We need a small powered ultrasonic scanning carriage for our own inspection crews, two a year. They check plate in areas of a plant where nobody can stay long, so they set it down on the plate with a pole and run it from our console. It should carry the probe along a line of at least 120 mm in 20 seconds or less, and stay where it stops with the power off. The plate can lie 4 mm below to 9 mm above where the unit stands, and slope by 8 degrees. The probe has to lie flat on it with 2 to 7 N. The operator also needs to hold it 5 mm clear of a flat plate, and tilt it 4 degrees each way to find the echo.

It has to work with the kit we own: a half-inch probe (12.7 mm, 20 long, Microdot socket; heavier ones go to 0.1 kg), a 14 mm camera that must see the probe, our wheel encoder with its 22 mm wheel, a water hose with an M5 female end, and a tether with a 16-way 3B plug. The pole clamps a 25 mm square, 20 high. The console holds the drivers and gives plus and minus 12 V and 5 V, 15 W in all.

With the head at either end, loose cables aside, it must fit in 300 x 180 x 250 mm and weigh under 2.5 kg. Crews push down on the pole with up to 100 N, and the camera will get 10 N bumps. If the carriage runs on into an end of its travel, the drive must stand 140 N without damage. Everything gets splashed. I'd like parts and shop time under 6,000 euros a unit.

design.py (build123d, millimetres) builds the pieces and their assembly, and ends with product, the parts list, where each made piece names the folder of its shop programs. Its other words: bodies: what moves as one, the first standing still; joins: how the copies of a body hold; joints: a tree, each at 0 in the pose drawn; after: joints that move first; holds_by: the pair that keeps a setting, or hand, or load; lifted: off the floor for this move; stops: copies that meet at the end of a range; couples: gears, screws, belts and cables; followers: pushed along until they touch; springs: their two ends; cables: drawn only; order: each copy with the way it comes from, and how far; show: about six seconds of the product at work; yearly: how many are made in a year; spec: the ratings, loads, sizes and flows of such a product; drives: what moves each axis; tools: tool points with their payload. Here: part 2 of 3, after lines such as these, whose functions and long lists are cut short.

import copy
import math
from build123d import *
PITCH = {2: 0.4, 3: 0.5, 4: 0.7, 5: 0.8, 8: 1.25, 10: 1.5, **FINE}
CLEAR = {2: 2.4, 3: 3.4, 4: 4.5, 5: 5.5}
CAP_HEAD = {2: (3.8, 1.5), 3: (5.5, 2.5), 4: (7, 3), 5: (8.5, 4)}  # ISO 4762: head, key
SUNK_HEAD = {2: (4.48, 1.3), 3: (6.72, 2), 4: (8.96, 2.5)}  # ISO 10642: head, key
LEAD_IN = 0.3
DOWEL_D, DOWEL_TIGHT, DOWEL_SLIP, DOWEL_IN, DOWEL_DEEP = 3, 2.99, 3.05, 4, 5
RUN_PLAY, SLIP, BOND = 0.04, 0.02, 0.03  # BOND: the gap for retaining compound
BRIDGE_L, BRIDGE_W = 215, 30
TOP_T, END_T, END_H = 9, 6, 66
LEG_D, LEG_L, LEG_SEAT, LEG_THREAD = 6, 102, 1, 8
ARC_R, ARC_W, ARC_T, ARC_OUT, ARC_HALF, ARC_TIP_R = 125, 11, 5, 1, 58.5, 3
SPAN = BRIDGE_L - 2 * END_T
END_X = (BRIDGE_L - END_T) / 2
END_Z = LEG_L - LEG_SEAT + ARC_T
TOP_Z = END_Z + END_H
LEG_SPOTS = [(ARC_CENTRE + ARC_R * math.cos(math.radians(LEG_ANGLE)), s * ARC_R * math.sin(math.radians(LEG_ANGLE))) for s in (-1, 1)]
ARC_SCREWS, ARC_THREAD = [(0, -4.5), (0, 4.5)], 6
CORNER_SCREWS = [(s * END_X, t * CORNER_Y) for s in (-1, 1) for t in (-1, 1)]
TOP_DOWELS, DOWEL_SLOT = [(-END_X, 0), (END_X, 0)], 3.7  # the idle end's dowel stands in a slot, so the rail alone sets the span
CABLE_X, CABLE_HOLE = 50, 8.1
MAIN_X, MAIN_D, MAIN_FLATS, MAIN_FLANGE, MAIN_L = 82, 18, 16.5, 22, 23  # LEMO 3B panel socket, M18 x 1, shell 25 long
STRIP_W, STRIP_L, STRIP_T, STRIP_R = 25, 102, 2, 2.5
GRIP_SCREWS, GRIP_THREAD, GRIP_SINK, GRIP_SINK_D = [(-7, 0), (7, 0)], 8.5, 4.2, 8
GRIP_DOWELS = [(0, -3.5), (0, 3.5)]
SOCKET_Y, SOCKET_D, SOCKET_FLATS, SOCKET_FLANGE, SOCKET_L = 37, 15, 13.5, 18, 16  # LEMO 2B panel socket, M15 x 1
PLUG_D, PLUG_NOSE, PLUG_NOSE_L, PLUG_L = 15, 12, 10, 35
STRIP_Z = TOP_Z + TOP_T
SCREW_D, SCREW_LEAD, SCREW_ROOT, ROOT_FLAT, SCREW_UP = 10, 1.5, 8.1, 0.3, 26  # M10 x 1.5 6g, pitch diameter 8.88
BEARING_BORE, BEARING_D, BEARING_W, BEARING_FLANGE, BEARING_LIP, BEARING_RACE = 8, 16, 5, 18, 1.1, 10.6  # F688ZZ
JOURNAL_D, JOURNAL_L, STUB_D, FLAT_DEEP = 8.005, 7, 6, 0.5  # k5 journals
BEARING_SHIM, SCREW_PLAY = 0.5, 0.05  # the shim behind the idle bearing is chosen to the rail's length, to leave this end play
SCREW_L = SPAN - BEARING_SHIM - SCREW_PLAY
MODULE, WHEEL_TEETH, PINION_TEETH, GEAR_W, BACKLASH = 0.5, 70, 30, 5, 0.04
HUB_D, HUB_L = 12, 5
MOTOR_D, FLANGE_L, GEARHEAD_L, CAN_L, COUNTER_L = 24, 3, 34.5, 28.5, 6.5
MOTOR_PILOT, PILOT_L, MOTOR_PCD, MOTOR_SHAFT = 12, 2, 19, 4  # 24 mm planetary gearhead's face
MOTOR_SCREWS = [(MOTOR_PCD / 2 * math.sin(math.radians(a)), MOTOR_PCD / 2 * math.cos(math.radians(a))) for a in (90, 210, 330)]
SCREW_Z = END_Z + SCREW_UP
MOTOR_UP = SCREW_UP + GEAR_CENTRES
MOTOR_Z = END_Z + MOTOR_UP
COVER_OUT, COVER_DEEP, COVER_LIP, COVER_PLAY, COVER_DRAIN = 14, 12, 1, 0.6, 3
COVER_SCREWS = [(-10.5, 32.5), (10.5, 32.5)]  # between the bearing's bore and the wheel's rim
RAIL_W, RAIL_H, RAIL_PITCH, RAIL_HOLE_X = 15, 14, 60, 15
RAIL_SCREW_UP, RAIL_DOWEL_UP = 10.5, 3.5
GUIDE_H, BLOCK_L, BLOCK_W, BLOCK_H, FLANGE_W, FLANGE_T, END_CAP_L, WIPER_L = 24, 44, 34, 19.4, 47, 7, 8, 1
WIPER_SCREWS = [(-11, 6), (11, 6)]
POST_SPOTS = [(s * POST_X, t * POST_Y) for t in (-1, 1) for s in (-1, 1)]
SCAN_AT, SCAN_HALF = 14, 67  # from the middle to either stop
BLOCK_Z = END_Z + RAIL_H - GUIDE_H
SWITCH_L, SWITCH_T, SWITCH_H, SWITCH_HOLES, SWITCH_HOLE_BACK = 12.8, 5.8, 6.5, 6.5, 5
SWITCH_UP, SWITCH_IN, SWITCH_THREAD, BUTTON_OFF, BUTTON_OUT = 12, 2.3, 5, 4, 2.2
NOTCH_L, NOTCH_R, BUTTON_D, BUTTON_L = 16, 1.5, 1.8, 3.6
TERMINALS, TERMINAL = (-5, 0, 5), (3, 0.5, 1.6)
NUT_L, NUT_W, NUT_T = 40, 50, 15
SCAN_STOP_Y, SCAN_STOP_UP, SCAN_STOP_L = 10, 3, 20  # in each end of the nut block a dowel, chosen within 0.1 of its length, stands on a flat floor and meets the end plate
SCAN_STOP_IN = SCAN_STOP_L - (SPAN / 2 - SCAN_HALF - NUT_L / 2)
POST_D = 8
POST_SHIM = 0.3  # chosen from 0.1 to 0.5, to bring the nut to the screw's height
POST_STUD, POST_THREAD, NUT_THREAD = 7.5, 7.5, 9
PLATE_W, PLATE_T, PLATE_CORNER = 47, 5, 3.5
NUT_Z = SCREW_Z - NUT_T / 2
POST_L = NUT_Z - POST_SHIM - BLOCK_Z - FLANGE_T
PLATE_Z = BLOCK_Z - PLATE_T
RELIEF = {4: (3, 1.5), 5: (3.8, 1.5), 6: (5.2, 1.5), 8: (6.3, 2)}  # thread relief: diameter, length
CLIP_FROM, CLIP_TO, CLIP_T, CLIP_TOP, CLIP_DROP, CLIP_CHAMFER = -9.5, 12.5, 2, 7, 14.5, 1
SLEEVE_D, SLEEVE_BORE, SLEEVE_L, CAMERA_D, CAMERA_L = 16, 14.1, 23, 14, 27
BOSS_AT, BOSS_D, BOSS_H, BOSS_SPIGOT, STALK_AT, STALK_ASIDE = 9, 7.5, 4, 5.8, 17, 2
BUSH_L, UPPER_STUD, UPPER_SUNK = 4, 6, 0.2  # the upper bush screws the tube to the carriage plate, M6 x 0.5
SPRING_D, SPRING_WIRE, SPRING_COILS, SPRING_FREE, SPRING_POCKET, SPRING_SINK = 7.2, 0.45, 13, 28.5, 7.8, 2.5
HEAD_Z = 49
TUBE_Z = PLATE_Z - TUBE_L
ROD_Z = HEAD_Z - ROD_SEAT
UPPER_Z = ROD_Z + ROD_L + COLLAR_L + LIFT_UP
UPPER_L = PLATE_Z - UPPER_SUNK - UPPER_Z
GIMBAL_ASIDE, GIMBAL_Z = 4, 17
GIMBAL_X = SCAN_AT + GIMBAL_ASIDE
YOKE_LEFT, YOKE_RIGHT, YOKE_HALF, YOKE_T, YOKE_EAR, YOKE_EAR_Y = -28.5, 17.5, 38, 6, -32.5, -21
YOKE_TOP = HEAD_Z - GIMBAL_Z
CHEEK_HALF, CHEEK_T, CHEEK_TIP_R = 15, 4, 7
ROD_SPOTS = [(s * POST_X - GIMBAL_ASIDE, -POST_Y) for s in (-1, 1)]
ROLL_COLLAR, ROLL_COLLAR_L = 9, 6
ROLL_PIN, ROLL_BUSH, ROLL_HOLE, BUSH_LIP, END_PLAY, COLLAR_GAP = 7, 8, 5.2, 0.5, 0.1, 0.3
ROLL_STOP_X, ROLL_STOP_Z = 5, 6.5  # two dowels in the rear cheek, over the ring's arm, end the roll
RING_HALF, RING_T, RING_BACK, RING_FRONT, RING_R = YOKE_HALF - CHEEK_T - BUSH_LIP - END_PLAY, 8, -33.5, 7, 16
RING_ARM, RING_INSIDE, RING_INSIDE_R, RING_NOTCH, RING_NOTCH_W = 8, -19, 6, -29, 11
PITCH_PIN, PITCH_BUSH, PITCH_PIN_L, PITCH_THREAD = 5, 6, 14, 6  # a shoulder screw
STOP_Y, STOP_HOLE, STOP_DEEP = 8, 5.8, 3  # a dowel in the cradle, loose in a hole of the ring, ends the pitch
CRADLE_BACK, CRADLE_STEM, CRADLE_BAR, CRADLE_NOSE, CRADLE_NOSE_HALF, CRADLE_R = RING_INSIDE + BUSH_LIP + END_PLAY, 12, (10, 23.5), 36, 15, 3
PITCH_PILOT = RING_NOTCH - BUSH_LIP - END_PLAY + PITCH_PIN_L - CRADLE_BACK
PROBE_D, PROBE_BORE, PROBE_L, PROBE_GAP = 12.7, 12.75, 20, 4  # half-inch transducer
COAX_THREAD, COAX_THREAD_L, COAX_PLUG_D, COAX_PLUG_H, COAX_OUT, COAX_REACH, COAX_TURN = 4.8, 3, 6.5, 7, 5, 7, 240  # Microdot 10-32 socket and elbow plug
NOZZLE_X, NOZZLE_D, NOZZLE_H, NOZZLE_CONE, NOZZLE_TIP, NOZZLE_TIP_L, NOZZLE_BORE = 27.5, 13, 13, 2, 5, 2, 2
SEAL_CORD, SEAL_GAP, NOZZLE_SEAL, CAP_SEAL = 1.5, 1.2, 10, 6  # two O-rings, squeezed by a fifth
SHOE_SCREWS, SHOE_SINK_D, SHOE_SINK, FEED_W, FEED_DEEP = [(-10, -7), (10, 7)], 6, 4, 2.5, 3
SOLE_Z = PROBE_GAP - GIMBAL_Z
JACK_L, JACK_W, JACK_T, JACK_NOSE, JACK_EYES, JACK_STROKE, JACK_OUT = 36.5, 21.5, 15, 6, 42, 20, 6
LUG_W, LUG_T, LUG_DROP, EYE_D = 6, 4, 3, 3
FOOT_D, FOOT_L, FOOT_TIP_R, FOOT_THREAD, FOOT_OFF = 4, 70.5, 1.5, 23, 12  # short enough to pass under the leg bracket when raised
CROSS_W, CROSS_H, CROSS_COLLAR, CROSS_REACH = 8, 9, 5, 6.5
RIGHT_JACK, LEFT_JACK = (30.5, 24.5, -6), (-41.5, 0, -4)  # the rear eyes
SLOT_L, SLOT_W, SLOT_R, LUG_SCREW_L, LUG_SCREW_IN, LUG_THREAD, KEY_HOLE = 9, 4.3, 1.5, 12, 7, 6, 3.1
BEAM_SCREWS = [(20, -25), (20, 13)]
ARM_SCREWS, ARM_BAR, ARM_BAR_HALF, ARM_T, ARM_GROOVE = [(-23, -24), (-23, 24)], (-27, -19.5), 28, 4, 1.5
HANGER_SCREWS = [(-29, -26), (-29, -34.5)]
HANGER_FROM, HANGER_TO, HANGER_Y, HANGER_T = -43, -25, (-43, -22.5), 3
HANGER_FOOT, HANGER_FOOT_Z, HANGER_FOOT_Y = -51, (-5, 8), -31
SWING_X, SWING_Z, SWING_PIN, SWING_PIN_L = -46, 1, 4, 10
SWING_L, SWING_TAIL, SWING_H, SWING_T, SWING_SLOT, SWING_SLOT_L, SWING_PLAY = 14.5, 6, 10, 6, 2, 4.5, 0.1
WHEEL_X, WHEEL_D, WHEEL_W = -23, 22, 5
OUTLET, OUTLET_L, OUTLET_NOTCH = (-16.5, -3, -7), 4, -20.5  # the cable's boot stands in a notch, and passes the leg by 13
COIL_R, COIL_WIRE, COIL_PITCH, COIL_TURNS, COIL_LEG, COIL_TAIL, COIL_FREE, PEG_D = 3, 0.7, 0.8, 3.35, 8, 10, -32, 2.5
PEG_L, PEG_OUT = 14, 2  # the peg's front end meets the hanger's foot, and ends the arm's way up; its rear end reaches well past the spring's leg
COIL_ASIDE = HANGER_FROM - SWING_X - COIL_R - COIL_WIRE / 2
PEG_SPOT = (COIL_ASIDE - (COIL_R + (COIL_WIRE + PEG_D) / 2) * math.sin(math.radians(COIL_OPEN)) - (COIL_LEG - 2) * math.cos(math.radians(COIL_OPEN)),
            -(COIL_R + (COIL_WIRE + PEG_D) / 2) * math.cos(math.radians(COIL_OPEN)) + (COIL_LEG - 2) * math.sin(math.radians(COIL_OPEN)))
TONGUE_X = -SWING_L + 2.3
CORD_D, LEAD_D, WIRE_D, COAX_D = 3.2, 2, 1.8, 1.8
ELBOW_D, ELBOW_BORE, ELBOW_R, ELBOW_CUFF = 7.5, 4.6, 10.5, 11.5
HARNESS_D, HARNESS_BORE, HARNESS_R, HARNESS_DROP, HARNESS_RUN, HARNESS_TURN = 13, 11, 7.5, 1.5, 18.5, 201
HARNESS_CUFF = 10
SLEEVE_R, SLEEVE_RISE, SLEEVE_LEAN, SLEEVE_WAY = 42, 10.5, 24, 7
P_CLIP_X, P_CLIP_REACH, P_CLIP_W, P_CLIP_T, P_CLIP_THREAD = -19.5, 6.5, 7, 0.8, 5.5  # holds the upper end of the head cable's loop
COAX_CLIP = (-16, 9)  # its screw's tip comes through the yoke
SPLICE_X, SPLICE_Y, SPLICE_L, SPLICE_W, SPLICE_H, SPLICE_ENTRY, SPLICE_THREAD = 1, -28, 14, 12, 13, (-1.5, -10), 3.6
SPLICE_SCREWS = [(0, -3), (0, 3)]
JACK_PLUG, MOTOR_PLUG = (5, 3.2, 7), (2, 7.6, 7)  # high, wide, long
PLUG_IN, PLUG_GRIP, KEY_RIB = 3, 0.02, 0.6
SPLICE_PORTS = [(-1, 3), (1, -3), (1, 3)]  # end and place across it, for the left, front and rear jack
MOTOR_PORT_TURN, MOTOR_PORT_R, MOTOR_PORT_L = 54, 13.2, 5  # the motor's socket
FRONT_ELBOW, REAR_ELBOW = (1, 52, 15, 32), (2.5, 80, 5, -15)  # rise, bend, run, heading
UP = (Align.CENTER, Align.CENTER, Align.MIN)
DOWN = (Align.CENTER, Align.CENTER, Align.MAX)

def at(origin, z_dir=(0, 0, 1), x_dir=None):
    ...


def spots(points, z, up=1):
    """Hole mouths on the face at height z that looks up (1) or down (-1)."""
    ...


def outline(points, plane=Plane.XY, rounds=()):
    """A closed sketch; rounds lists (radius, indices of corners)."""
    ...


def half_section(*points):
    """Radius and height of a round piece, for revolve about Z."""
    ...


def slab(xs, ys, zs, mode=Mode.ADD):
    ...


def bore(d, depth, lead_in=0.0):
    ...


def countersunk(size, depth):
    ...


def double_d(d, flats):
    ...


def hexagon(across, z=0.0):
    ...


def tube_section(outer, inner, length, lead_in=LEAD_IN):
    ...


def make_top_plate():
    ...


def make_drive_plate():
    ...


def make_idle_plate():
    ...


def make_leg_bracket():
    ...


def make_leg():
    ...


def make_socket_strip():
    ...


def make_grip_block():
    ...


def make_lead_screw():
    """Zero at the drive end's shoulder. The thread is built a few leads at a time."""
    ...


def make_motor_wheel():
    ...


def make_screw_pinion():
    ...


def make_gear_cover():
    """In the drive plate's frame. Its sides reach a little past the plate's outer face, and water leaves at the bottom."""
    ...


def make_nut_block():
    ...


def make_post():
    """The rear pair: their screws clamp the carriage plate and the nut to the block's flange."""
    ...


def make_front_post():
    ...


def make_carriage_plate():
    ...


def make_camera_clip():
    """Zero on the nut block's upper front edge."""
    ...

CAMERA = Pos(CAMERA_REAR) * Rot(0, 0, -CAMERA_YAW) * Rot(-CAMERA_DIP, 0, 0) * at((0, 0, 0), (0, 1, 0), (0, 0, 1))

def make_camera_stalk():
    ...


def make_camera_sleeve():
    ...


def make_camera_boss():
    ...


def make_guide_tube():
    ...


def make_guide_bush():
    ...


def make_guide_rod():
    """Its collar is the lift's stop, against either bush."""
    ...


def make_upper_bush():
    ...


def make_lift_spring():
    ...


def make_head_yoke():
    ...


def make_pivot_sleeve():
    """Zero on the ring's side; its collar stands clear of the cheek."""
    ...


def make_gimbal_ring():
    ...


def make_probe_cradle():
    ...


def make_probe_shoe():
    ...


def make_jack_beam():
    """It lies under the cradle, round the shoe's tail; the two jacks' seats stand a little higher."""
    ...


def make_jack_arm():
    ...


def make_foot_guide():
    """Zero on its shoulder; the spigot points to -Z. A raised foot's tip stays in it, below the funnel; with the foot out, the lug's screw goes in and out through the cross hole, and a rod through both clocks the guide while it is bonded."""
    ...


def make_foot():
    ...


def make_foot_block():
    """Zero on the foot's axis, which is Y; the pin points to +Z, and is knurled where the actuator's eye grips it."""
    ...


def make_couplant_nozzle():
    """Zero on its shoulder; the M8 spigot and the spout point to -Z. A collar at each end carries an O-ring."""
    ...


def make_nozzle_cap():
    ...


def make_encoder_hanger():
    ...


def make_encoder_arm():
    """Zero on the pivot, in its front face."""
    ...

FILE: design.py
def make_encoder_spring():
    """Coiled about Z from z = 0; its first leg comes in along +Y."""
    with BuildPart() as part:
        with BuildLine():
            coil = Helix(COIL_PITCH, COIL_PITCH * COIL_TURNS, COIL_R)
            first = Line((COIL_R, -COIL_TAIL, 0), coil @ 0)
            PolarLine(coil @ 1, COIL_LEG, 360 * COIL_TURNS + 90)
        with BuildSketch(Plane(first @ 0, z_dir=first % 0)):
            Circle(COIL_WIRE / 2)
        sweep(is_frenet=True)
    return part.part


# ---- Bought: fasteners and bearings
def cap_screw(size, length):
    (head, key), r = CAP_HEAD[size], size / 2
    with BuildPart() as part:
        revolve(half_section((0, -length), (r - 0.12 * size, -length), (r, 0.12 * size - length), (r, 0), (head / 2, 0), (head / 2, 0.9 * size), (head / 2 - 0.09 * size, size), (0, size)), Axis.Z)
        extrude(hexagon(key, size), -0.55 * size, mode=Mode.SUBTRACT)
    return part.part


def sunk_screw(size, length):
    (head, key), r = SUNK_HEAD[size], size / 2
    with BuildPart() as part:
        revolve(half_section((0, -length), (0.8 * r, -length), (r, 0.2 * r - length), (r, r - head / 2), (head / 2, 0), (0, 0)), Axis.Z)
        extrude(hexagon(key), -0.44 * size, mode=Mode.SUBTRACT)
    return part.part


def set_screw(size, length):
    r = size / 2
    with BuildPart() as part:
        revolve(half_section((0, -length), (0.76 * r, -length), (r, 0.24 * r - length), (r, 0), (0, 0)), Axis.Z)
        extrude(hexagon(r), -r, mode=Mode.SUBTRACT)
    return part.part


def hex_screw(size, length, across, height):
    r = size / 2
    with BuildPart() as part:
        revolve(half_section((0, -length), (0.76 * r, -length), (r, 0.24 * r - length), (r, 0), (0, 0)), Axis.Z)
        extrude(hexagon(across), height)
    return part.part


def shoulder_screw(shoulder, length, size, thread, head, height):
    r = shoulder / 2 - 0.015
    with BuildPart() as part:
        revolve(half_section((0, -length - thread), (size / 2 - 0.4, -length - thread), (size / 2, 0.4 - length - thread), (size / 2, -length), (r, -length), (r, 0), (head / 2, 0), (head / 2, height - 0.4),
                             (head / 2 - 0.4, height), (0, height)), Axis.Z)
        extrude(hexagon(size - 1, height), -height / 2, mode=Mode.SUBTRACT)
    return part.part


def hex_nut(size, across, height):
    corner = across / math.sqrt(3)
    with BuildPart() as part:
        extrude(hexagon(across), height)
        cut = 0.8 * (corner - across / 2)
        revolve(half_section((size / 2, 0), (across / 2, 0), (corner + 0.01, cut), (corner + 0.01, height - cut), (across / 2, height), (size / 2, height)), Axis.Z, mode=Mode.INTERSECT)
    return part.part


def plain_ring(outer, inner, length):
    with BuildPart() as part:
        Cylinder(outer / 2, length, align=UP)
        Hole(inner / 2)
    return part.part


def o_ring(inner, cord):
    with BuildPart() as part:
        Torus((inner + cord) / 2, cord / 2)
    return part.part


def keyed(high, wide, _length):
    """The outline of a small plug and of its socket, with a rib to one side."""
    with BuildSketch() as sketch:
        Rectangle(high, wide)
        with Locations((high / 2, wide / 4)):
            Rectangle(KEY_RIB, KEY_RIB)
    return sketch.sketch


def small_plug(size):
    """Zero on the socket's mouth; the lead leaves toward +Z."""
    high, wide, long = size
    with BuildPart() as part:
        extrude(Pos(0, 0, -PLUG_IN) * keyed(high, wide + PLUG_GRIP, long), long)
        chamfer(part.faces().sort_by(Axis.Z)[0].edges(), 0.1)
    return part.part


def dowel(d, length):
    with BuildPart() as part:
        revolve(tube_section(d, 0, length, d / 10), Axis.Z)
    return part.part


def flanged_bush(inner, outer, length, flange):
    """Zero under the flange; the sleeve points to -Z."""
    with BuildPart() as part:
        revolve(half_section((inner / 2, -length), (outer / 2 - 0.2, -length), (outer / 2, 0.4 - length), (outer / 2, 0), (flange / 2, 0), (flange / 2, BUSH_LIP), (inner / 2, BUSH_LIP)), Axis.Z)
    return part.part


def make_bearing_outer():
    """Zero on the flange's face; the shield lies a little below it."""
    r, race, shield = BEARING_D / 2, BEARING_RACE / 2 + 0.05, BEARING_D / 2 - 1
    with BuildPart() as part:
        revolve(half_section((race, 0.3), (shield, 0.3), (shield, 0), (BEARING_FLANGE / 2, 0), (BEARING_FLANGE / 2, BEARING_LIP), (r, BEARING_LIP), (r, BEARING_W - 0.3), (r - 0.3, BEARING_W),
                             (shield, BEARING_W), (shield, BEARING_W - 0.3), (race, BEARING_W - 0.3)), Axis.Z)
    return part.part


# ---- Bought: gearmotor, zero on its mounting face, the shaft toward +Z
def make_gearhead_flange():
    with BuildPart() as part:
        Cylinder(MOTOR_D / 2, FLANGE_L, align=DOWN)
        Cylinder(MOTOR_PILOT / 2, PILOT_L, align=UP)
        chamfer(part.edges().group_by(Axis.Z)[-1], LEAD_IN)
        Hole(MOTOR_SHAFT / 2 + 0.03)
        with spots([(-x, y) for x, y in MOTOR_SCREWS], 0):
            bore(2, FLANGE_L)
    return part.part


def make_gearhead():
    with BuildPart() as part:
        with Locations((0, 0, -FLANGE_L)):
            Cylinder(MOTOR_D / 2, GEARHEAD_L, align=DOWN)
            bore(MOTOR_SHAFT + 0.06, 8)
        chamfer(part.edges().group_by(Axis.Z)[0], 0.4)
    return part.part


def make_gearhead_shaft():
    tip, r = JOURNAL_L + GEAR_W + HUB_L, (MOTOR_SHAFT - SLIP) / 2
    with BuildPart() as part:
        revolve(half_section((0, -FLANGE_L - 7.9), (r, -FLANGE_L - 7.9), (r, tip - LEAD_IN), (r - LEAD_IN, tip), (0, tip)), Axis.Z)
        slab((MOTOR_SHAFT / 2 - FLAT_DEEP, MOTOR_SHAFT), (-MOTOR_SHAFT, MOTOR_SHAFT), (JOURNAL_L, tip), Mode.SUBTRACT)
    return part.part


MOTOR_PORT = Rot(0, 0, MOTOR_PORT_TURN) * at((MOTOR_PORT_R, 0, -FLANGE_L - GEARHEAD_L - MOTOR_PORT_L), (0, 0, -1), (1, 0, 0))


def make_motor():
    with BuildPart() as part:
        with Locations((0, 0, -FLANGE_L - GEARHEAD_L)):
            Cylinder(MOTOR_D / 2 - 0.3, CAN_L, align=DOWN)
        with Locations(MOTOR_PORT * Pos(-0.8, 0, 0)):  # one socket for motor and encoder
            Box(5, MOTOR_PLUG[1] + 1.2, MOTOR_PORT_L, align=DOWN)
        extrude(MOTOR_PORT * keyed(*MOTOR_PLUG), -PLUG_IN, mode=Mode.SUBTRACT)
    return part.part


def make_motor_encoder():
    front = -FLANGE_L - GEARHEAD_L - CAN_L
    with BuildPart() as part:
        revolve(half_section((0, front), (MOTOR_D / 2, front), (MOTOR_D / 2, front - COUNTER_L + 0.5), (MOTOR_D / 2 - 0.5, front - COUNTER_L), (9, front - COUNTER_L), (8.5, front - COUNTER_L - 2.5), (0, front - COUNTER_L - 2.5)), Axis.Z)
    return part.part


def make_limit_switch():
    """Zero midway between its screw holes; the button points to +X."""
    with BuildPart() as part:
        slab((SWITCH_HOLE_BACK - SWITCH_H, SWITCH_HOLE_BACK), (-SWITCH_L / 2, SWITCH_L / 2), (-SWITCH_T / 2, SWITCH_T / 2))
        with Locations(*[(SWITCH_HOLE_BACK - SWITCH_H - TERMINAL[0] / 2, y, 0) for y in TERMINALS]):
            Box(*TERMINAL)
        with spots([(0, -SWITCH_HOLES / 2), (0, SWITCH_HOLES / 2)], SWITCH_T / 2):
            bore(2.1, SWITCH_T)
        with Locations(at((SWITCH_HOLE_BACK, BUTTON_OFF, 0), (1, 0, 0))):
            bore(BUTTON_D + RUN_PLAY, BUTTON_L)
    return part.part


def make_switch_plug():
    """In the switch's frame. A lip over one end of the case keys it."""
    rear = SWITCH_HOLE_BACK - SWITCH_H
    with BuildPart() as part:
        slab((rear - 5, rear), (-6, 6), (-2, 2))
        with Locations(*[(rear - TERMINAL[0] / 2, y, 0) for y in TERMINALS]):
            Box(TERMINAL[0], TERMINAL[1] - PLUG_GRIP, TERMINAL[2], mode=Mode.SUBTRACT)
        slab((rear - 2, rear), (6, SWITCH_L / 2 + 0.1), (-2, 2))
        slab((rear - 2, rear + 1.5), (SWITCH_L / 2 + 0.1, SWITCH_L / 2 + 0.7), (-1, 1))
    return part.part


# ---- Bought: rail and block
def rail_section(play):
    w, p = RAIL_W / 2 + play, play
    side = [(w, RAIL_H), (w, 10.5), (w - 1.8, 9.3), (w - 1.8, 6.5), (w, 5), (w, 2), (w - 1.8, -p)]
    return outline(side + [(-y, z) for y, z in side[::-1]], Plane.YZ)


def make_rail():
    """Hangs base up; zero in the middle of its lower face."""
    with BuildPart() as part:
        extrude(rail_section(0), SPAN / 2, both=True)
        with spots([(RAIL_HOLE_X + k * RAIL_PITCH, 0) for k in (-1, 0, 1)], 0, -1):
            CounterBoreHole(2.25, 3.75, 5.3)
        with spots([(RAIL_HOLE_X + k * RAIL_PITCH, 0) for k in (-1, 0, 1)], RAIL_H):
            bore(4.5, LEAD_IN, LEAD_IN)
        with Locations(*[at((s * SPAN / 2, 0, RAIL_SCREW_UP), (s, 0, 0)) for s in (-1, 1)]):
            bore(4, 10)
        with Locations(*[at((s * SPAN / 2, 0, RAIL_DOWEL_UP), (s, 0, 0)) for s in (-1, 1)]):
            bore(DOWEL_TIGHT, DOWEL_DEEP)
    return part.part


def make_guide_block():
    """Zero in the middle of its mounting face."""
    side = [(FLANGE_W / 2 - 0.7, 0), (FLANGE_W / 2 - 0.7, 3.5), (FLANGE_W / 2, 4), (FLANGE_W / 2, FLANGE_T), (BLOCK_W / 2 + 1.5, FLANGE_T), (BLOCK_W / 2, FLANGE_T + 1.5), (BLOCK_W / 2, BLOCK_H)]
    with BuildPart() as part:
        extrude(outline(side + [(-y, z) for y, z in side[::-1]], Plane.YZ), BLOCK_L / 2, both=True)
        extrude(Pos(0, 0, GUIDE_H - RAIL_H) * rail_section(0.04), BLOCK_L / 2, both=True, mode=Mode.SUBTRACT)
        with spots(POST_SPOTS, BLOCK_H):
            bore(POST_D + 1, BLOCK_H - FLANGE_T)
            bore(4.3, BLOCK_H)
        with Locations(*[at((s * BLOCK_L / 2, y, z), (s, 0, 0)) for s in (-1, 1) for y, z in WIPER_SCREWS]):
            bore(2, 5)
    return part.part


def make_end_cap():
    with BuildPart() as part:
        slab((0, END_CAP_L), (0.3 - BLOCK_W / 2, BLOCK_W / 2 - 0.3), (0.8, BLOCK_H - WIPER_L))
        chamfer(part.edges().filter_by(Axis.X).group_by(Axis.Z)[0], 0.8)
        extrude(Pos(0, 0, GUIDE_H - RAIL_H) * rail_section(0.1), END_CAP_L, mode=Mode.SUBTRACT, both=True)
        for side in (-1, 1):
            slab((END_CAP_L / 2, END_CAP_L), (side * (BLOCK_W / 2 - 1), side * BLOCK_W / 2), (BLOCK_H - 7, BLOCK_H - 6.5), Mode.SUBTRACT)
        with Locations(*[at((END_CAP_L, y, z), (1, 0, 0)) for y, z in WIPER_SCREWS]):
            bore(2.2, END_CAP_L, 0.2)
    return part.part


def make_wiper():
    """The end seal, with a lip over the end cap."""
    with BuildPart() as part:
        slab((END_CAP_L, END_CAP_L + WIPER_L), (-BLOCK_W / 2, BLOCK_W / 2), (0.8, BLOCK_H))
        slab((0, END_CAP_L), (-BLOCK_W / 2, BLOCK_W / 2), (BLOCK_H - WIPER_L, BLOCK_H))
        extrude(Pos(0, 0, GUIDE_H - RAIL_H) * rail_section(0.1), END_CAP_L + WIPER_L, mode=Mode.SUBTRACT, both=True)
        with Locations(*[at((END_CAP_L + WIPER_L, y, z), (1, 0, 0)) for y, z in WIPER_SCREWS]):
            countersunk(2, 2)
    return part.part


# ---- Bought: connectors and boots
def make_main_socket():
    """Zero under the flange."""
    r = MAIN_FLANGE / 2
    with BuildPart() as part:
        revolve(half_section((0, 0), (r, 0), (r, 1), (r - 1.2, 2), (0, 2)), Axis.Z)
        extrude(double_d(MAIN_D, MAIN_FLATS), -MAIN_L)
        with spots([(0, 0)], 2):
            bore(15, 11, 0.4)
            bore(11.6, MAIN_L + 2)
        slab((7, 8.4), (-0.8, 0.8), (0, 2), Mode.SUBTRACT)
        slab((5, 6.5), (-0.8, 0.8), (0.5 - MAIN_L, -9), Mode.SUBTRACT)  # the insert's keyway
    return part.part


def make_main_insert():
    with BuildPart() as part:
        with Locations((0, 0, 0.5)):
            Cylinder(5.8, MAIN_L, align=DOWN)
            for radius, count in ((4.4, 11), (1.9, 5)):
                with PolarLocations(radius, count):
                    bore(1.1, 5, 0.25)
        slab((5, 6.5), (-0.8, 0.8), (0.5 - MAIN_L, -9))
        with Locations((0, 0, 0.5 - MAIN_L)):  # solder cups
            for radius, count in ((4.4, 11), (1.9, 5)):
                with PolarLocations(radius, count):
                    Cylinder(0.6, 3, align=DOWN)
    return part.part


def make_head_socket():
    """Zero on the flange's back; the barrel points to +Z, the mouth to -Z."""
    with BuildPart() as part:
        extrude(double_d(SOCKET_D, SOCKET_FLATS), SOCKET_L - 4)
        Cylinder(SOCKET_FLATS / 2, SOCKET_L, align=UP)
        Cylinder(SOCKET_FLANGE / 2, 2, align=DOWN)
        chamfer(part.edges().group_by(Axis.Z)[0] + part.edges().group_by(Axis.Z)[-1], 0.5)
        with Locations(*[(0, 0, 6.5 + k) for k in range(5)]):
            add(plain_ring(SOCKET_D + 1, SOCKET_FLATS + 0.4, 0.4), mode=Mode.SUBTRACT)
        with spots([(0, 0)], -2, -1):
            bore(PLUG_NOSE + 0.04, PLUG_NOSE_L, LEAD_IN)
        with Locations((0, 0, 2)):
            Cylinder(PLUG_NOSE / 2 + 0.4, 2, align=UP, mode=Mode.SUBTRACT)
        with Locations((0, 0, SOCKET_L)):
            Cylinder(ELBOW_CUFF / 2 - 1, 2, align=UP)
    return part.part


def make_head_plug():
    """Zero on its shoulder: latch nose toward +Z; chequered sleeve and collet nut toward -Z."""
    r, nose = PLUG_D / 2, PLUG_NOSE / 2
    with BuildPart() as part:
        revolve(half_section((0, -PLUG_L), (r - 2.5, -PLUG_L), (r - 0.5, 1.5 - PLUG_L), (r - 0.5, -27), (r - 1, -27), (r - 1, -26.5), (r - 0.3, -26.5), (r - 0.3, -23.5), (r - 1, -23.5), (r - 1, -23), (r, -23), (r, -1), (r - 1, 0),
                             (nose, 0), (nose, 4.05), (nose + 0.35, 4.05), (nose, 5.8), (nose, PLUG_NOSE_L - 0.6), (nose - 0.5, PLUG_NOSE_L - 0.1), (0, PLUG_NOSE_L - 0.1)), Axis.Z)
        with Locations(*[(0, 0, -20.5 + 2.8 * k) for k in range(5)]):
            add(plain_ring(PLUG_D + 1, PLUG_D - 0.7, 0.7), mode=Mode.SUBTRACT)
        with Locations((0, 0, -15)):
            with PolarLocations(r, 14):
                Box(0.6, 0.7, 15, mode=Mode.SUBTRACT)
        for side in (-1, 1):  # the collet nut's spanner flats
            slab((side * (r - 1.5), side * r), (-r, r), (-PLUG_L, -29), Mode.SUBTRACT)
    return part.part


def elbow_path(rise, bend, run, radius):
    """Up from the origin, then over toward +X."""
    with BuildLine(Plane.XZ) as path:
        Line((0, 0), (0, rise))
        JernArc((0, rise), (0, 1), radius, -bend)
        PolarLine((radius * (1 - math.cos(math.radians(bend))), rise + radius * math.sin(math.radians(bend))), run, 90 - bend)
    return path.wire()


def boot(path, outer, inner):
    with BuildPart() as part:
        with BuildSketch():
            Circle(outer / 2)
            Circle(inner / 2, mode=Mode.SUBTRACT)
        sweep(path=path)
    return part.part


def elbow_boot(rise, bend, run, _heading):
    """Zero on the socket's contacts."""
    path, cuff = elbow_path(rise, bend, run, ELBOW_R), ELBOW_CUFF / 2
    with BuildPart() as part:
        revolve(half_section((cuff - 1, -2), (cuff, -2), (cuff, 0.5), (cuff - 0.6, 2), (ELBOW_D / 2 - 0.8, 4.5), (0, 4.5), (0, 0), (cuff - 1, 0)), Axis.Z)
        with BuildSketch():
            Circle(ELBOW_D / 2)
        sweep(path=path)
        with BuildSketch():
            Circle(ELBOW_BORE / 2)
        sweep(path=path, mode=Mode.SUBTRACT)
    return part.part


def make_harness_boot():
    """Zero on the main socket's contacts."""
    with BuildPart() as part:
        add(boot(elbow_path(HARNESS_DROP, 90, HARNESS_RUN, HARNESS_R), HARNESS_D, HARNESS_BORE))
        revolve(half_section((MAIN_D / 2, -HARNESS_CUFF), (MAIN_D / 2 + 0.8, -HARNESS_CUFF), (MAIN_D / 2 + 0.8, 0.3), (HARNESS_D / 2 - 0.3, HARNESS_DROP - 0.3), (HARNESS_BORE / 2 + 0.2, HARNESS_DROP - 0.3), (HARNESS_BORE / 2 + 0.2, 0), (MAIN_D / 2, 0)), Axis.Z)
    return part.part


SPLICE_SOCKETS = [at((end * SPLICE_L / 2, y, -4), (end, 0, 0), (0, 0, 1)) for end, y in SPLICE_PORTS]


def make_lead_splice():
    """Zero in the middle of the face that lies against the yoke."""
    with BuildPart() as part:
        Box(SPLICE_L, SPLICE_W, SPLICE_H, align=DOWN)
        fillet(part.edges().filter_by(Axis.Z), 1)
        for place in SPLICE_SOCKETS:
            extrude(place * keyed(*JACK_PLUG), -PLUG_IN, mode=Mode.SUBTRACT)
        with Locations(at((SPLICE_L / 2, *SPLICE_ENTRY), (1, 0, 0))):
            Cone(CORD_D / 2 + 1, CORD_D / 2 + 0.5, 1.5, align=UP)
        with spots(SPLICE_SCREWS, 0):
            bore(CLEAR[2], SPLICE_H)
    return part.part


def p_clip(cable_d):
    """Zero on its screw; it hangs under z = 0, and the cable runs along Y."""
    r = cable_d / 2 + P_CLIP_T
    with BuildPart() as part:
        with BuildSketch(Plane.XZ):
            with Locations((P_CLIP_REACH, -r)):
                Circle(r)
            with Locations((-P_CLIP_W / 2, 0)):
                Rectangle(P_CLIP_REACH + P_CLIP_W / 2, 2 * P_CLIP_T, align=(Align.MIN, Align.MAX))
            with Locations((P_CLIP_REACH, -r)):
                Circle(cable_d / 2, mode=Mode.SUBTRACT)
        extrude(amount=P_CLIP_W / 2, both=True)
        Hole(CLEAR[3] / 2)
    return part.part


# ---- Bought: actuators, probe, camera, wheel encoder
def make_jack_case():
    """Zero on the rear eye, whose axis is Y; the motor's box lies toward +X."""
    split, top = JACK_NOSE - 2.5, LUG_DROP + JACK_L
    with BuildPart() as part:
        slab((split, JACK_W - JACK_NOSE), (-JACK_T / 2, JACK_T / 2), (LUG_DROP, top))
        fillet(part.edges(), 0.8)
        extrude(outline([(-JACK_NOSE, 0.7 - JACK_T / 2), (split + 2, 0.7 - JACK_T / 2), (split + 2, JACK_T / 2 - 0.7), (-JACK_NOSE, JACK_T / 2 - 0.7)], Plane.XY.offset(LUG_DROP), [(5, (0, 3))]), JACK_L - 1)
        with BuildSketch(Plane.XZ):
            Circle(LUG_W / 2 - 0.1)
            Rectangle(LUG_W - 0.2, LUG_DROP, align=(Align.CENTER, Align.MIN))
            Circle(EYE_D / 2, mode=Mode.SUBTRACT)
        extrude(amount=LUG_T / 2, both=True)
        slab((-3.04, 3.04), (-3.04, 3.04), (JACK_EYES - 32.05, top), Mode.SUBTRACT)
        slab((split + 1, JACK_W - JACK_NOSE), (-0.15, 0.15), (top - 0.3, top), Mode.SUBTRACT)  # the seam between the case's halves
        slab((JACK_W - JACK_NOSE - 0.3, JACK_W - JACK_NOSE), (-0.15, 0.15), (LUG_DROP, top), Mode.SUBTRACT)
        with Locations(*[at((JACK_W - JACK_NOSE - 2.5, JACK_T / 2, z), (0, 1, 0)) for z in (LUG_DROP + 3, top - 9)]):  # the wells of its screws
            bore(2.4, 0.8)
    return part.part


def make_jack_shaft():
    """Zero on its eye."""
    with BuildPart() as part:
        slab((-3, 3), (-3, 3), (-32, -3.5))
        with BuildSketch(Plane.XZ):
            Circle(3)
            Rectangle(6, 3.5, align=(Align.CENTER, Align.MAX))
            Circle(EYE_D / 2, mode=Mode.SUBTRACT)
        extrude(amount=LUG_T / 2 + 0.5, both=True)
    return part.part


def make_probe():
    r, socket = PROBE_D / 2, COAX_THREAD / 2
    with BuildPart() as part:
        revolve(half_section((0, 0), (r - 0.3, 0), (r, 0.3), (r, PROBE_L - 1), (r - 1, PROBE_L), (socket, PROBE_L), (socket, PROBE_L + COAX_THREAD_L), (0, PROBE_L + COAX_THREAD_L)), Axis.Z)
    return part.part


def make_probe_plug():
    """Zero on the probe's top; the lead leaves toward +X."""
    with BuildPart() as part:
        Cylinder(COAX_PLUG_D / 2, COAX_PLUG_H, align=UP)
        with Locations(at((0, 0, COAX_OUT), (1, 0, 0))):
            Cylinder(COAX_D / 2 + 0.7, COAX_REACH, align=UP)
        with spots([(0, 0)], 0, -1):
            bore(COAX_THREAD, COAX_THREAD_L + 0.5)
    return part.part


def make_camera():
    r = CAMERA_D / 2
    with BuildPart() as part:
        revolve(half_section((0, 0), (r - 0.8, 0), (r, 0.8), (r, CAMERA_L), (r - 0.7, CAMERA_L), (r - 0.7, CAMERA_L - 1.5), (2.5, CAMERA_L - 1.5), (2.5, CAMERA_L - 0.5), (0.8, CAMERA_L - 0.5), (0, CAMERA_L - 1)), Axis.Z)
        with Locations((0, 0, CAMERA_L - 1.5)):  # the ring of lights
            with PolarLocations(4.6, 6):
                Box(1.6, 2, 0.8, align=UP)
    return part.part


def make_encoder_body():
    """In the arm's frame: a tongue for its slot, and a boot for the cable in front."""
    axle, left, right, front, rear = GIMBAL_Z + SWING_Z - WHEEL_D / 2, -31, -SWING_L, -11, SWING_T + 1.5
    with BuildPart() as part:
        extrude(outline([(left + 1.5, -14), (right + 3, -14), (right + 3, -7), (right, -5.5), (right, 3), (left, 1.5)], Plane.XZ.offset(-rear), [(1.2, (0, 1, 4, 5))]), rear - front, dir=(0, -1, 0))
        chamfer(part.faces().sort_by(Axis.Y)[0].edges(), 0.6)
        slab((OUTLET_NOTCH, 0), (front, OUTLET[1]), (-WHEEL_D, WHEEL_D), Mode.SUBTRACT)
        for y in (-8, -5.5, -3):  # ribs across the top, and the cover's seam
            slab((left, OUTLET_NOTCH), (y - 0.2, y + 0.2), (1.2, 3), Mode.SUBTRACT)
        slab((right - 4.5, right), (0, SWING_T), (-SWING_H / 2, SWING_H / 2))
        slab((right, right + SWING_SLOT_L - 0.1), ((SWING_T - SWING_SLOT + RUN_PLAY) / 2, (SWING_T + SWING_SLOT - RUN_PLAY) / 2), (-SWING_H / 2 + 1, SWING_H / 2 - 1))
        with Locations(at((TONGUE_X, 0, 0), (0, -1, 0))):
            bore(2.1, SWING_T)
        with Locations(at((WHEEL_X, rear, -axle), (0, 1, 0))):
            bore(4.06, 8)
        with Locations(at(OUTLET, (0, -1, 0))):
            Cone(3.2, 2.2, OUTLET_L, align=UP)
    return part.part


def make_encoder_wheel():
    """Zero on the body's rear face; two tyres."""
    r = WHEEL_D / 2
    with BuildPart() as part:
        revolve(half_section((0, -7.9), (2, -7.9), (2, 0.3), (r - 0.7, 0.3), (r, 1), (r, 2), (r - 0.7, 2.8), (r, 3.6), (r, WHEEL_W - 0.4), (r - 0.7, WHEEL_W + 0.3), (r - 2.5, WHEEL_W + 0.3), (r - 3, WHEEL_W - 1),
                             (3, WHEEL_W - 1), (3, WHEEL_W), (0, WHEEL_W)), Axis.Z)
    return part.part


# ---- Where the groups stand
SIDES = (-1, 1)
END_PLATES = [at((s * BRIDGE_L / 2, 0, END_Z), (-s, 0, 0), (0, -s, 0)) for s in SIDES]
BRACKETS = [Pos(s * END_X, 0, END_Z - ARC_T) * Rot(0, 0, 90 - 90 * s) for s in SIDES]
BEARINGS = [at((x, 0, SCREW_Z), (s, 0, 0)) for s, x in zip(SIDES, (-SPAN / 2, SPAN / 2 - SCREW_PLAY))]
SWITCHES = [at((s * (SPAN / 2 + SWITCH_IN), (BRIDGE_W - SWITCH_T) / 2, END_Z + SWITCH_UP), (0, -s, 0), (-s, 0, 0)) for s in SIDES]
BUTTONS = [place * at((SWITCH_HOLE_BACK + BUTTON_OUT, BUTTON_OFF, 0), (-1, 0, 0)) for place in SWITCHES]
MOTOR = at((-SPAN / 2, 0, MOTOR_Z), (-1, 0, 0), (0, -1, 0))
WHEEL = MOTOR * Pos(0, 0, JOURNAL_L) * Rot(0, 0, 90)
SCREW = at((-SPAN / 2, 0, SCREW_Z), (1, 0, 0), (0, 1, 0))
PINION = at((-SPAN / 2 - JOURNAL_L, 0, SCREW_Z), (-1, 0, 0), (0, 1, 0))
SOCKETS = [Pos(0, s * SOCKET_Y, STRIP_Z) for s in SIDES]
ELBOWS = [place * Pos(0, 0, SOCKET_L + 2) * Rot(0, 0, shape[3]) for place, shape in zip(SOCKETS, (FRONT_ELBOW, REAR_ELBOW))]
HARNESS = Pos(MAIN_X, 0, STRIP_Z - MAIN_L) * Rot(0, 0, HARNESS_TURN) * Rot(180, 0, 0)
CABLE_SLEEVE = Pos(CABLE_X, 0, TOP_Z - 1) * Rot(0, 0, 180)
CARRIAGE = Pos(SCAN_AT, 0, 0)
BLOCK_ENDS = [CARRIAGE * Rot(0, 0, a) * Pos(BLOCK_L / 2, 0, BLOCK_Z) for a in (180, 0)]
STRUTS = [CARRIAGE * Pos(x, y, 0) for x, y in POST_SPOTS[:2]]
HEAD = Pos(GIMBAL_X, 0, GIMBAL_Z)
JACKS = [HEAD * Pos(LEFT_JACK) * Rot(0, 0, -90), *[HEAD * Pos(RIGHT_JACK[0], s * RIGHT_JACK[1], RIGHT_JACK[2]) * Rot(0, 0, 90 + 90 * s) for s in SIDES]]
JACK_CASES = [JACKS[0], JACKS[1], JACKS[2] * Rot(0, 0, 180)]
CROSSES = [place * Pos(0, -FOOT_OFF, JACK_EYES + JACK_OUT) for place in JACKS]
FOOT_GUIDES = [place * Pos(0, -FOOT_OFF, LUG_DROP) for place in JACKS]
SWING = HEAD * Pos(SWING_X, HANGER_FOOT_Y + SWING_PLAY, SWING_Z)
ENCODER_WHEEL = SWING * at((WHEEL_X, SWING_T + 1.5, WHEEL_D / 2 - GIMBAL_Z - SWING_Z), (0, 1, 0))
COIL = SWING * at((COIL_ASIDE, SWING_T + COIL_WIRE, 0), (0, 1, 0), (1, 0, 0))
SPLICE = HEAD * Pos(SPLICE_X, SPLICE_Y, YOKE_TOP - YOKE_T)
PROBE_CLIP = HEAD * Pos(*COAX_CLIP, YOKE_TOP - YOKE_T) * Rot(0, 0, 180)
PROBE_PLUG = HEAD * Pos(0, 0, SOLE_Z + PROBE_L) * Rot(0, 0, COAX_TURN)
NOZZLE = HEAD * Pos(NOZZLE_X, 0, RING_T / 2)

if __name__ == "__main__":
    m3x8, m3x10, m3x12, m4x8, m4x16 = cap_screw(3, 8), cap_screw(3, 10), cap_screw(3, 12), cap_screw(4, 8), cap_screw(4, 16)
    m2x10, m2x16, m4x14, m4x18, m5x18 = cap_screw(2, 10), cap_screw(2, 16), cap_screw(4, 14), cap_screw(4, 18), cap_screw(5, 18)
    leg, leg_bracket, post, front_post, foot, foot_block, foot_guide = make_leg(), make_leg_bracket(), make_post(), make_front_post(), make_foot(), make_foot_block(), make_foot_guide()
    guide_tube, guide_bush, guide_rod, upper_bush, lift_spring = make_guide_tube(), make_guide_bush(), make_guide_rod(), make_upper_bush(), make_lift_spring()
    jack_case, jack_shaft, head_socket, head_plug, pivot_sleeve = make_jack_case(), make_jack_shaft(), make_head_socket(), make_head_plug(), make_pivot_sleeve()
    assembly = Compound(children=[
        Pos(0, 0, TOP_Z) * make_top_plate(),  # Top plate-1
        END_PLATES[0] * make_drive_plate(),  # Drive plate-1
        END_PLATES[1] * make_idle_plate(),  # Idle plate-1
        *[place * leg_bracket for place in BRACKETS],  # Leg bracket
        *[place * Pos(x, y, LEG_SEAT - LEG_L) * leg for place in BRACKETS for x, y in LEG_SPOTS],  # Leg
        *[place * Pos(x, y, ARC_T) * m3x10 for place in BRACKETS for x, y in LEG_SPOTS],  # Leg screw
        *[place * at((x, y, 0), (0, 0, -1)) * sunk_screw(3, 10) for place in BRACKETS for x, y in ARC_SCREWS],  # Bracket screw
        *[Pos(x, y, STRIP_Z) * m4x16 for x, y in CORNER_SCREWS],  # Corner screw

        *[Pos(x, y, TOP_Z - DOWEL_IN) * dowel(DOWEL_D, 8) for x, y in TOP_DOWELS],  # Top dowel
        Pos(0, 0, END_Z) * make_rail(),  # Rail-1
        *[place * at((0, RAIL_SCREW_UP, 0), (0, 0, -1)) * sunk_screw(4, 14) for place in END_PLATES],  # Rail screw
        *[place * Pos(0, RAIL_DOWEL_UP, END_T + DOWEL_DEEP - 8) * dowel(DOWEL_D, 8) for place in END_PLATES],  # Rail dowel
        *[place * make_bearing_outer() for place in BEARINGS],  # Bearing outer ring
        *[place * plain_ring(BEARING_RACE, BEARING_BORE, BEARING_W) for place in BEARINGS],  # Bearing inner ring
        SCREW * make_lead_screw(),  # Lead screw-1
        SCREW * Pos(0, 0, SCREW_L) * plain_ring(SCREW_D, BEARING_BORE + 0.1, BEARING_SHIM),  # Bearing shim-1
        PINION * make_screw_pinion(),  # Screw pinion-1
        WHEEL * make_motor_wheel(),  # Motor wheel-1
        *[place * at((d / 2 - FLAT_DEEP + 3, 0, GEAR_W + HUB_L / 2), (1, 0, 0)) * set_screw(3, 3) for place, d in ((PINION, STUB_D), (WHEEL, MOTOR_SHAFT))],  # Gear set screw
        END_PLATES[0] * make_gear_cover(),  # Gear cover-1
        *[END_PLATES[0] * at((x, y, -COVER_OUT), (0, 0, -1)) * cap_screw(3, 20) for x, y in COVER_SCREWS],  # Cover screw
        MOTOR * make_gearhead_flange(),  # Gearhead flange-1
        MOTOR * make_gearhead(),  # Gearhead-1
        MOTOR * Rot(0, 0, 90) * make_gearhead_shaft(),  # Gearhead shaft-1
        MOTOR * make_motor(),  # Motor-1
        MOTOR * Pos(0, 0, -FLANGE_L - GEARHEAD_L - CAN_L + 3.5) * plain_ring(MOTOR_D, MOTOR_D - 0.6, 18),  # Motor sleeve-1
        MOTOR * make_motor_encoder(),  # Motor encoder-1
        MOTOR * MOTOR_PORT * small_plug(MOTOR_PLUG),  # Motor plug-1
        *[END_PLATES[0] * at((x, MOTOR_UP + y, 0), (0, 0, -1)) * sunk_screw(2, 8) for x, y in MOTOR_SCREWS],  # Motor screw
        *[place * make_limit_switch() for place in SWITCHES],  # Limit switch
        *[place * dowel(BUTTON_D, BUTTON_L) for place in BUTTONS],  # Switch button
        *[at((place.position.X, BRIDGE_W / 2, place.position.Z + s * SWITCH_HOLES / 2), (0, 1, 0)) * m2x10 for place in SWITCHES for s in SIDES],  # Switch screw
        *[place * make_switch_plug() for place in SWITCHES],  # Switch plug
        Pos(MAIN_X, 0, STRIP_Z) * make_main_socket(),  # Main socket-1
        Pos(MAIN_X, 0, STRIP_Z) * make_main_insert(),  # Main insert-1
        Pos(MAIN_X, 0, TOP_Z - 3) * hex_nut(MAIN_D, 22, 3),  # Main socket nut-1
        HARNESS * make_harness_boot(),  # Harness boot-1
        CABLE_SLEEVE * boot(elbow_path(SLEEVE_RISE, SLEEVE_LEAN, 1, SLEEVE_R), CABLE_HOLE, SLEEVE_WAY),  # Cable sleeve-1
        Pos(P_CLIP_X, 0, TOP_Z) * p_clip(CORD_D),  # Cable clip-1
        at((P_CLIP_X, 0, TOP_Z - 2 * P_CLIP_T), (0, 0, -1)) * cap_screw(3, 6),  # Clip screw-1
        Pos(0, 0, STRIP_Z) * make_socket_strip(),  # Socket strip-1
        Pos(0, 0, STRIP_Z + STRIP_T) * make_grip_block(),  # Grip block-1
        *[at((x, y, TOP_Z + GRIP_SINK), (0, 0, -1)) * m4x14 for x, y in GRIP_SCREWS],  # Grip screw
        *[Pos(x, y, STRIP_Z - DOWEL_IN) * dowel(DOWEL_D, 10) for x, y in GRIP_DOWELS],  # Grip dowel
        *[place * head_socket for place in SOCKETS],  # Head socket
        *[place * Pos(0, 0, STRIP_T) * plain_ring(19.5, SOCKET_D + 0.1, 1) for place in SOCKETS],  # Socket washer
        *[place * Pos(0, 0, STRIP_T + 1) * hex_nut(SOCKET_D, 17, 2.5) for place in SOCKETS],  # Socket nut
        *[place * Pos(0, 0, -2) * head_plug for place in SOCKETS],  # Head plug
        ELBOWS[0] * elbow_boot(*FRONT_ELBOW),  # Front boot-1
        ELBOWS[1] * elbow_boot(*REAR_ELBOW),  # Rear boot-1
        CARRIAGE * Pos(0, 0, BLOCK_Z) * make_guide_block(),  # Guide block-1
        *[place * make_end_cap() for place in BLOCK_ENDS],  # Block end cap
        *[place * make_wiper() for place in BLOCK_ENDS],  # Block wiper
        *[place * at((END_CAP_L + WIPER_L, y, z), (1, 0, 0)) * sunk_screw(2, 12) for place in BLOCK_ENDS for y, z in WIPER_SCREWS],  # Wiper screw
        CARRIAGE * Pos(0, 0, NUT_Z) * make_nut_block(),  # Nut block-1
        *[CARRIAGE * at((s * (NUT_L / 2 - SCAN_STOP_IN), SCAN_STOP_Y, NUT_Z + SCAN_STOP_UP), (s, 0, 0)) * dowel(DOWEL_D, SCAN_STOP_L) for s in SIDES],  # Scan stop
        *[CARRIAGE * Pos(x, y, NUT_Z - POST_SHIM) * plain_ring(POST_D, 4.1, POST_SHIM) for x, y in POST_SPOTS],  # Post shim
        *[CARRIAGE * Pos(x, y, BLOCK_Z + FLANGE_T) * front_post for x, y in POST_SPOTS[:2]],  # Front post
        *[CARRIAGE * Pos(x, y, BLOCK_Z + FLANGE_T) * post for x, y in POST_SPOTS[2:]],  # Post
        CARRIAGE * Pos(0, 0, PLATE_Z) * make_carriage_plate(),  # Carriage plate-1
        *[CARRIAGE * at((x, y, PLATE_Z), (0, 0, -1)) * m4x18 for x, y in POST_SPOTS[2:]],  # Carriage screw
        *[place * Pos(0, 0, TUBE_Z) * guide_tube for place in STRUTS],  # Guide tube
        *[place * Pos(0, 0, TUBE_Z) * guide_bush for place in STRUTS],  # Guide bush
        *[place * Pos(0, 0, UPPER_Z) * upper_bush for place in STRUTS],  # Upper bush
        CARRIAGE * Pos(0, -NUT_W / 2, NUT_Z + NUT_T) * make_camera_clip(),  # Camera clip-1
        CARRIAGE * at((0, -NUT_W / 2 - CLIP_T, SCREW_Z), (0, -1, 0)) * m4x8,  # Camera screw-1
        CARRIAGE * make_camera_stalk(),  # Camera stalk-1
        CARRIAGE * CAMERA * make_camera_sleeve(),  # Camera sleeve-1
        CARRIAGE * CAMERA * at((SLEEVE_D / 2, 0, BOSS_AT), (1, 0, 0)) * make_camera_boss(),  # Camera boss-1
        CARRIAGE * CAMERA * at((CAMERA_D / 2 + 8, 0, BOSS_AT), (1, 0, 0)) * m4x8,  # Camera screw-2
        CARRIAGE * CAMERA * Pos(0, 0, -1) * make_camera(),  # Camera-1
        *[place * Pos(0, 0, ROD_Z) * guide_rod for place in STRUTS],  # Guide rod
        *[place * Pos(0, 0, HEAD_Z - SPRING_SINK) * lift_spring for place in STRUTS],  # Lift spring
        HEAD * make_head_yoke(),  # Head yoke-1
        *[HEAD * at((x, y, YOKE_TOP - YOKE_T), (0, 0, -1)) * cap_screw(3, 6) for x, y in ROD_SPOTS],  # Rod screw
        *[HEAD * at((0, s * (YOKE_HALF - CHEEK_T), 0), (0, -s, 0)) * flanged_bush(ROLL_PIN, ROLL_BUSH, 2.5, 12) for s in SIDES],  # Roll bush
        *[HEAD * at((s * ROLL_STOP_X, YOKE_HALF, ROLL_STOP_Z), (0, -1, 0)) * dowel(DOWEL_D, 8) for s in SIDES],  # Roll stop
        *[HEAD * at((0, s * RING_HALF, 0), (0, s, 0)) * pivot_sleeve for s in SIDES],  # Pivot sleeve
        *[HEAD * at((0, s * (YOKE_HALF + COLLAR_GAP + ROLL_COLLAR_L), 0), (0, s, 0)) * m5x18 for s in SIDES],  # Pivot screw
        HEAD * make_gimbal_ring(),  # Gimbal ring-1
        *[HEAD * at((x, 0, 0), (s, 0, 0)) * flanged_bush(PITCH_PIN, PITCH_BUSH, 4.5, 10) for x, s in ((RING_NOTCH, -1), (RING_INSIDE, 1))],  # Pitch bush
        HEAD * at((CRADLE_BACK + PITCH_PILOT - PITCH_PIN_L, 0, 0), (-1, 0, 0)) * shoulder_screw(PITCH_PIN, PITCH_PIN_L, 4, PITCH_THREAD, 9, 4),  # Pitch pin-1
        HEAD * make_probe_cradle(),  # Probe cradle-1
        HEAD * at((CRADLE_BACK + DOWEL_DEEP, STOP_Y, 0), (-1, 0, 0)) * dowel(DOWEL_D, 8),  # Stop pin-1
        Pos(GIMBAL_X, 0, PROBE_GAP) * make_probe(),  # Probe-1
        HEAD * at((0, -PROBE_D / 2 - 8, 0), (0, -1, 0), (1, 0, 0)) * hex_screw(3, 8, 5.5, 2),  # Probe screw-1
        PROBE_PLUG * make_probe_plug(),  # Probe plug-1
        PROBE_CLIP * p_clip(COAX_D),  # Probe clip-1
        PROBE_CLIP * at((0, 0, -2 * P_CLIP_T), (0, 0, -1)) * m3x8,  # Probe clip screw-1
        HEAD * make_probe_shoe(),  # Probe shoe-1
        *[HEAD * at((x, y, SOLE_Z + SHOE_SINK), (0, 0, -1)) * m3x12 for x, y in SHOE_SCREWS],  # Shoe screw
        NOZZLE * make_couplant_nozzle(),  # Couplant nozzle-1
        NOZZLE * Pos(0, 0, SEAL_GAP / 2) * o_ring(NOZZLE_SEAL, SEAL_CORD),  # Nozzle seal-1
        NOZZLE * Pos(0, 0, NOZZLE_H - SEAL_GAP / 2) * o_ring(CAP_SEAL, SEAL_CORD),  # Cap seal-1
        NOZZLE * Pos(0, 0, NOZZLE_H) * make_nozzle_cap(),  # Nozzle cap-1
        SPLICE * make_lead_splice(),  # Lead splice-1
        *[SPLICE * at((x, y, -SPLICE_H), (0, 0, -1)) * m2x16 for x, y in SPLICE_SCREWS],  # Splice screw
        *[SPLICE * place * small_plug(JACK_PLUG) for place in SPLICE_SOCKETS],  # Jack plug
        HEAD * make_jack_arm(),  # Jack arm-1
        *[HEAD * Pos(x, y, RING_T / 2) * m3x12 for x, y in ARM_SCREWS],  # Arm screw
        HEAD * make_jack_beam(),  # Jack beam-1
        *[HEAD * Pos(x, y, RING_T / 2) * m3x12 for x, y in BEAM_SCREWS],  # Beam screw
        *[place * jack_case for place in JACK_CASES],  # Jack actuator
        *[place * Pos(0, 0, JACK_EYES + JACK_OUT) * jack_shaft for place in JACK_CASES],  # Jack shaft
        *[place * at((0, LUG_SCREW_IN - LUG_SCREW_L, 0), (0, -1, 0)) * set_screw(3, LUG_SCREW_L) for place in JACKS],  # Lug screw
        *[place * foot_guide for place in FOOT_GUIDES],  # Foot guide
        *[place * Rot(-90, 0, 0) * foot_block for place in CROSSES],  # Foot block
        *[place * Pos(0, 0, -place.position.Z) * foot for place in CROSSES],  # Foot
        *[place * Pos(0, 0, CROSS_H / 2) * hex_nut(4, 7, 3.2) for place in CROSSES],  # Foot nut
        HEAD * make_encoder_hanger(),  # Encoder hanger-1
        *[HEAD * Pos(x, y, YOKE_TOP + HANGER_T) * m3x8 for x, y in HANGER_SCREWS],  # Hanger screw
        HEAD * at((SWING_X, HANGER_FOOT_Y + SWING_PIN_L, SWING_Z), (0, 1, 0)) * shoulder_screw(SWING_PIN, SWING_PIN_L, 3, 7, 7, 3),  # Swing pin-1
        SWING * make_encoder_arm(),  # Encoder arm-1
        SWING * at((PEG_SPOT[0], -PEG_OUT, PEG_SPOT[1]), (0, 1, 0)) * dowel(PEG_D, PEG_L),  # Spring peg-1
        COIL * make_encoder_spring(),  # Encoder spring-1
        SWING * make_encoder_body(),  # Encoder body-1
        SWING * at((TONGUE_X, 0, 0), (0, -1, 0)) * cap_screw(2, 6),  # Encoder screw-1
        ENCODER_WHEEL * make_encoder_wheel(),  # Encoder wheel-1
    ])


# ---- The product
def made(name, material, finish, **more):
    return {name: {"folder": name.lower().replace(" ", "_"), "material": material, "finish": finish, **more}}


def thread(male, d, start, end, pitch=None):
    return {"male": male, "d": d, "pitch": pitch or PITCH[d], "from": list(start), "to": list(end)}


def copies(name, count=2):
    return [f"{name}-{k + 1}" for k in range(count)]


def xyz(place, *point):
    return list((place * Pos(*point)).position)


ALUMINIUM, STAINLESS, FREE_STAINLESS, BRONZE, ACETAL = "aluminium 6061-T6", "stainless steel 304", "stainless steel 303", "phosphor bronze", "acetal (POM)"
SPRING_STAINLESS, SHAFT_STAINLESS = "stainless spring steel 301", "stainless steel 420"
GEARMOTOR = "DC gear motor 24 mm, 12 V 6 W, planetary 53:1, with magnetic encoder"
LINEAR_GUIDE = "linear guide size 15, flanged block, rail 203 +-0.2 mm, each end faced square, tapped M4 and reamed 2.99 x 5 for a dowel"
BALL_BEARING = "flanged ball bearing F688ZZ 8 x 16 x 5, stainless"
MICROSWITCH = "sealed microswitch 12.8 x 5.8 x 6.5, plunger of 2.2 mm travel, 12 V 2 A"
MAIN_SOCKET = "push-pull panel socket LEMO 3B, 16 contacts 8 A"
ACTUATOR = "linear actuator Actuonix PQ12-63-12-S, 12 V 0.21 A, stroke 20 mm"
WHEEL_ENCODER = "wheel encoder 5 V, 12 steps a mm, sealed"
BLACK, RUBBER = "black plastic", "#26282d rubber"

pieces = {
    **made("Top plate", ALUMINIUM, "aluminium"), **made("Drive plate", ALUMINIUM, "aluminium"), **made("Idle plate", ALUMINIUM, "aluminium"),
    **made("Leg bracket", ALUMINIUM, "aluminium"), **made("Leg", FREE_STAINLESS, "stainless steel"),
    **made("Socket strip", STAINLESS, "stainless steel"), **made("Grip block", ALUMINIUM, "aluminium"),
    **made("Lead screw", FREE_STAINLESS, "stainless steel", threads=[thread(True, SCREW_D, (0, 0, 0), (0, 0, SCREW_L))]),
    **made("Motor wheel", "steel C45", "steel"), **made("Screw pinion", "steel C45", "steel"), **made("Gear cover", ALUMINIUM, "aluminium"),
    **made("Nut block", "brass C360", "brass", threads=[thread(False, SCREW_D, (NUT_L / 2, 0, NUT_T / 2), (-NUT_L / 2, 0, NUT_T / 2))]),
    **made("Post", FREE_STAINLESS, "stainless steel", threads=[thread(True, 4, (0, 0, POST_L + RELIEF[4][1]), (0, 0, POST_L + POST_STUD)), thread(False, 4, (0, 0, 0), (0, 0, POST_THREAD))]),
    **made("Front post", FREE_STAINLESS, "stainless steel", threads=[thread(True, 4, (0, 0, POST_L + RELIEF[4][1]), (0, 0, POST_L + POST_STUD))]),
    **made("Carriage plate", ALUMINIUM, "aluminium", threads=[thread(False, UPPER_STUD, (x, y, 0), (x, y, PLATE_T)) for x, y in POST_SPOTS[:2]]),
    **made("Camera clip", STAINLESS, "stainless steel"), **made("Camera stalk", STAINLESS, "stainless steel"),
    **made("Camera sleeve", STAINLESS, "stainless steel"), **made("Camera boss", STAINLESS, "stainless steel"),
    **made("Guide tube", SHAFT_STAINLESS, "stainless steel"), **made("Guide bush", BRONZE, "bronze"), **made("Guide rod", SHAFT_STAINLESS, "stainless steel"),
    **made("Upper bush", BRONZE, "bronze", threads=[thread(True, UPPER_STUD, (0, 0, UPPER_L + RELIEF[UPPER_STUD][1]), (0, 0, UPPER_L + PLATE_T))]),
    **made("Lift spring", SPRING_STAINLESS, "stainless steel"),
    **made("Head yoke", ALUMINIUM, "aluminium"), **made("Pivot sleeve", FREE_STAINLESS, "stainless steel"), **made("Gimbal ring", ALUMINIUM, "aluminium"),
    **made("Probe cradle", ALUMINIUM, "aluminium", threads=[thread(False, 8, (NOZZLE_X, 0, RING_T / 2), (NOZZLE_X, 0, -RING_T / 2))]),
    **made("Probe shoe", ACETAL, "white plastic"), **made("Jack arm", ALUMINIUM, "aluminium"), **made("Jack beam", ALUMINIUM, "aluminium"), **made("Foot guide", BRONZE, "bronze"),
    **made("Foot", FREE_STAINLESS, "stainless steel", threads=[thread(True, 4, (0, 0, FOOT_L - FOOT_THREAD), (0, 0, FOOT_L))]),
    **made("Foot block", FREE_STAINLESS, "stainless steel", threads=[thread(False, 4, (0, CROSS_H / 2, 0), (0, -CROSS_H / 2, 0))]),
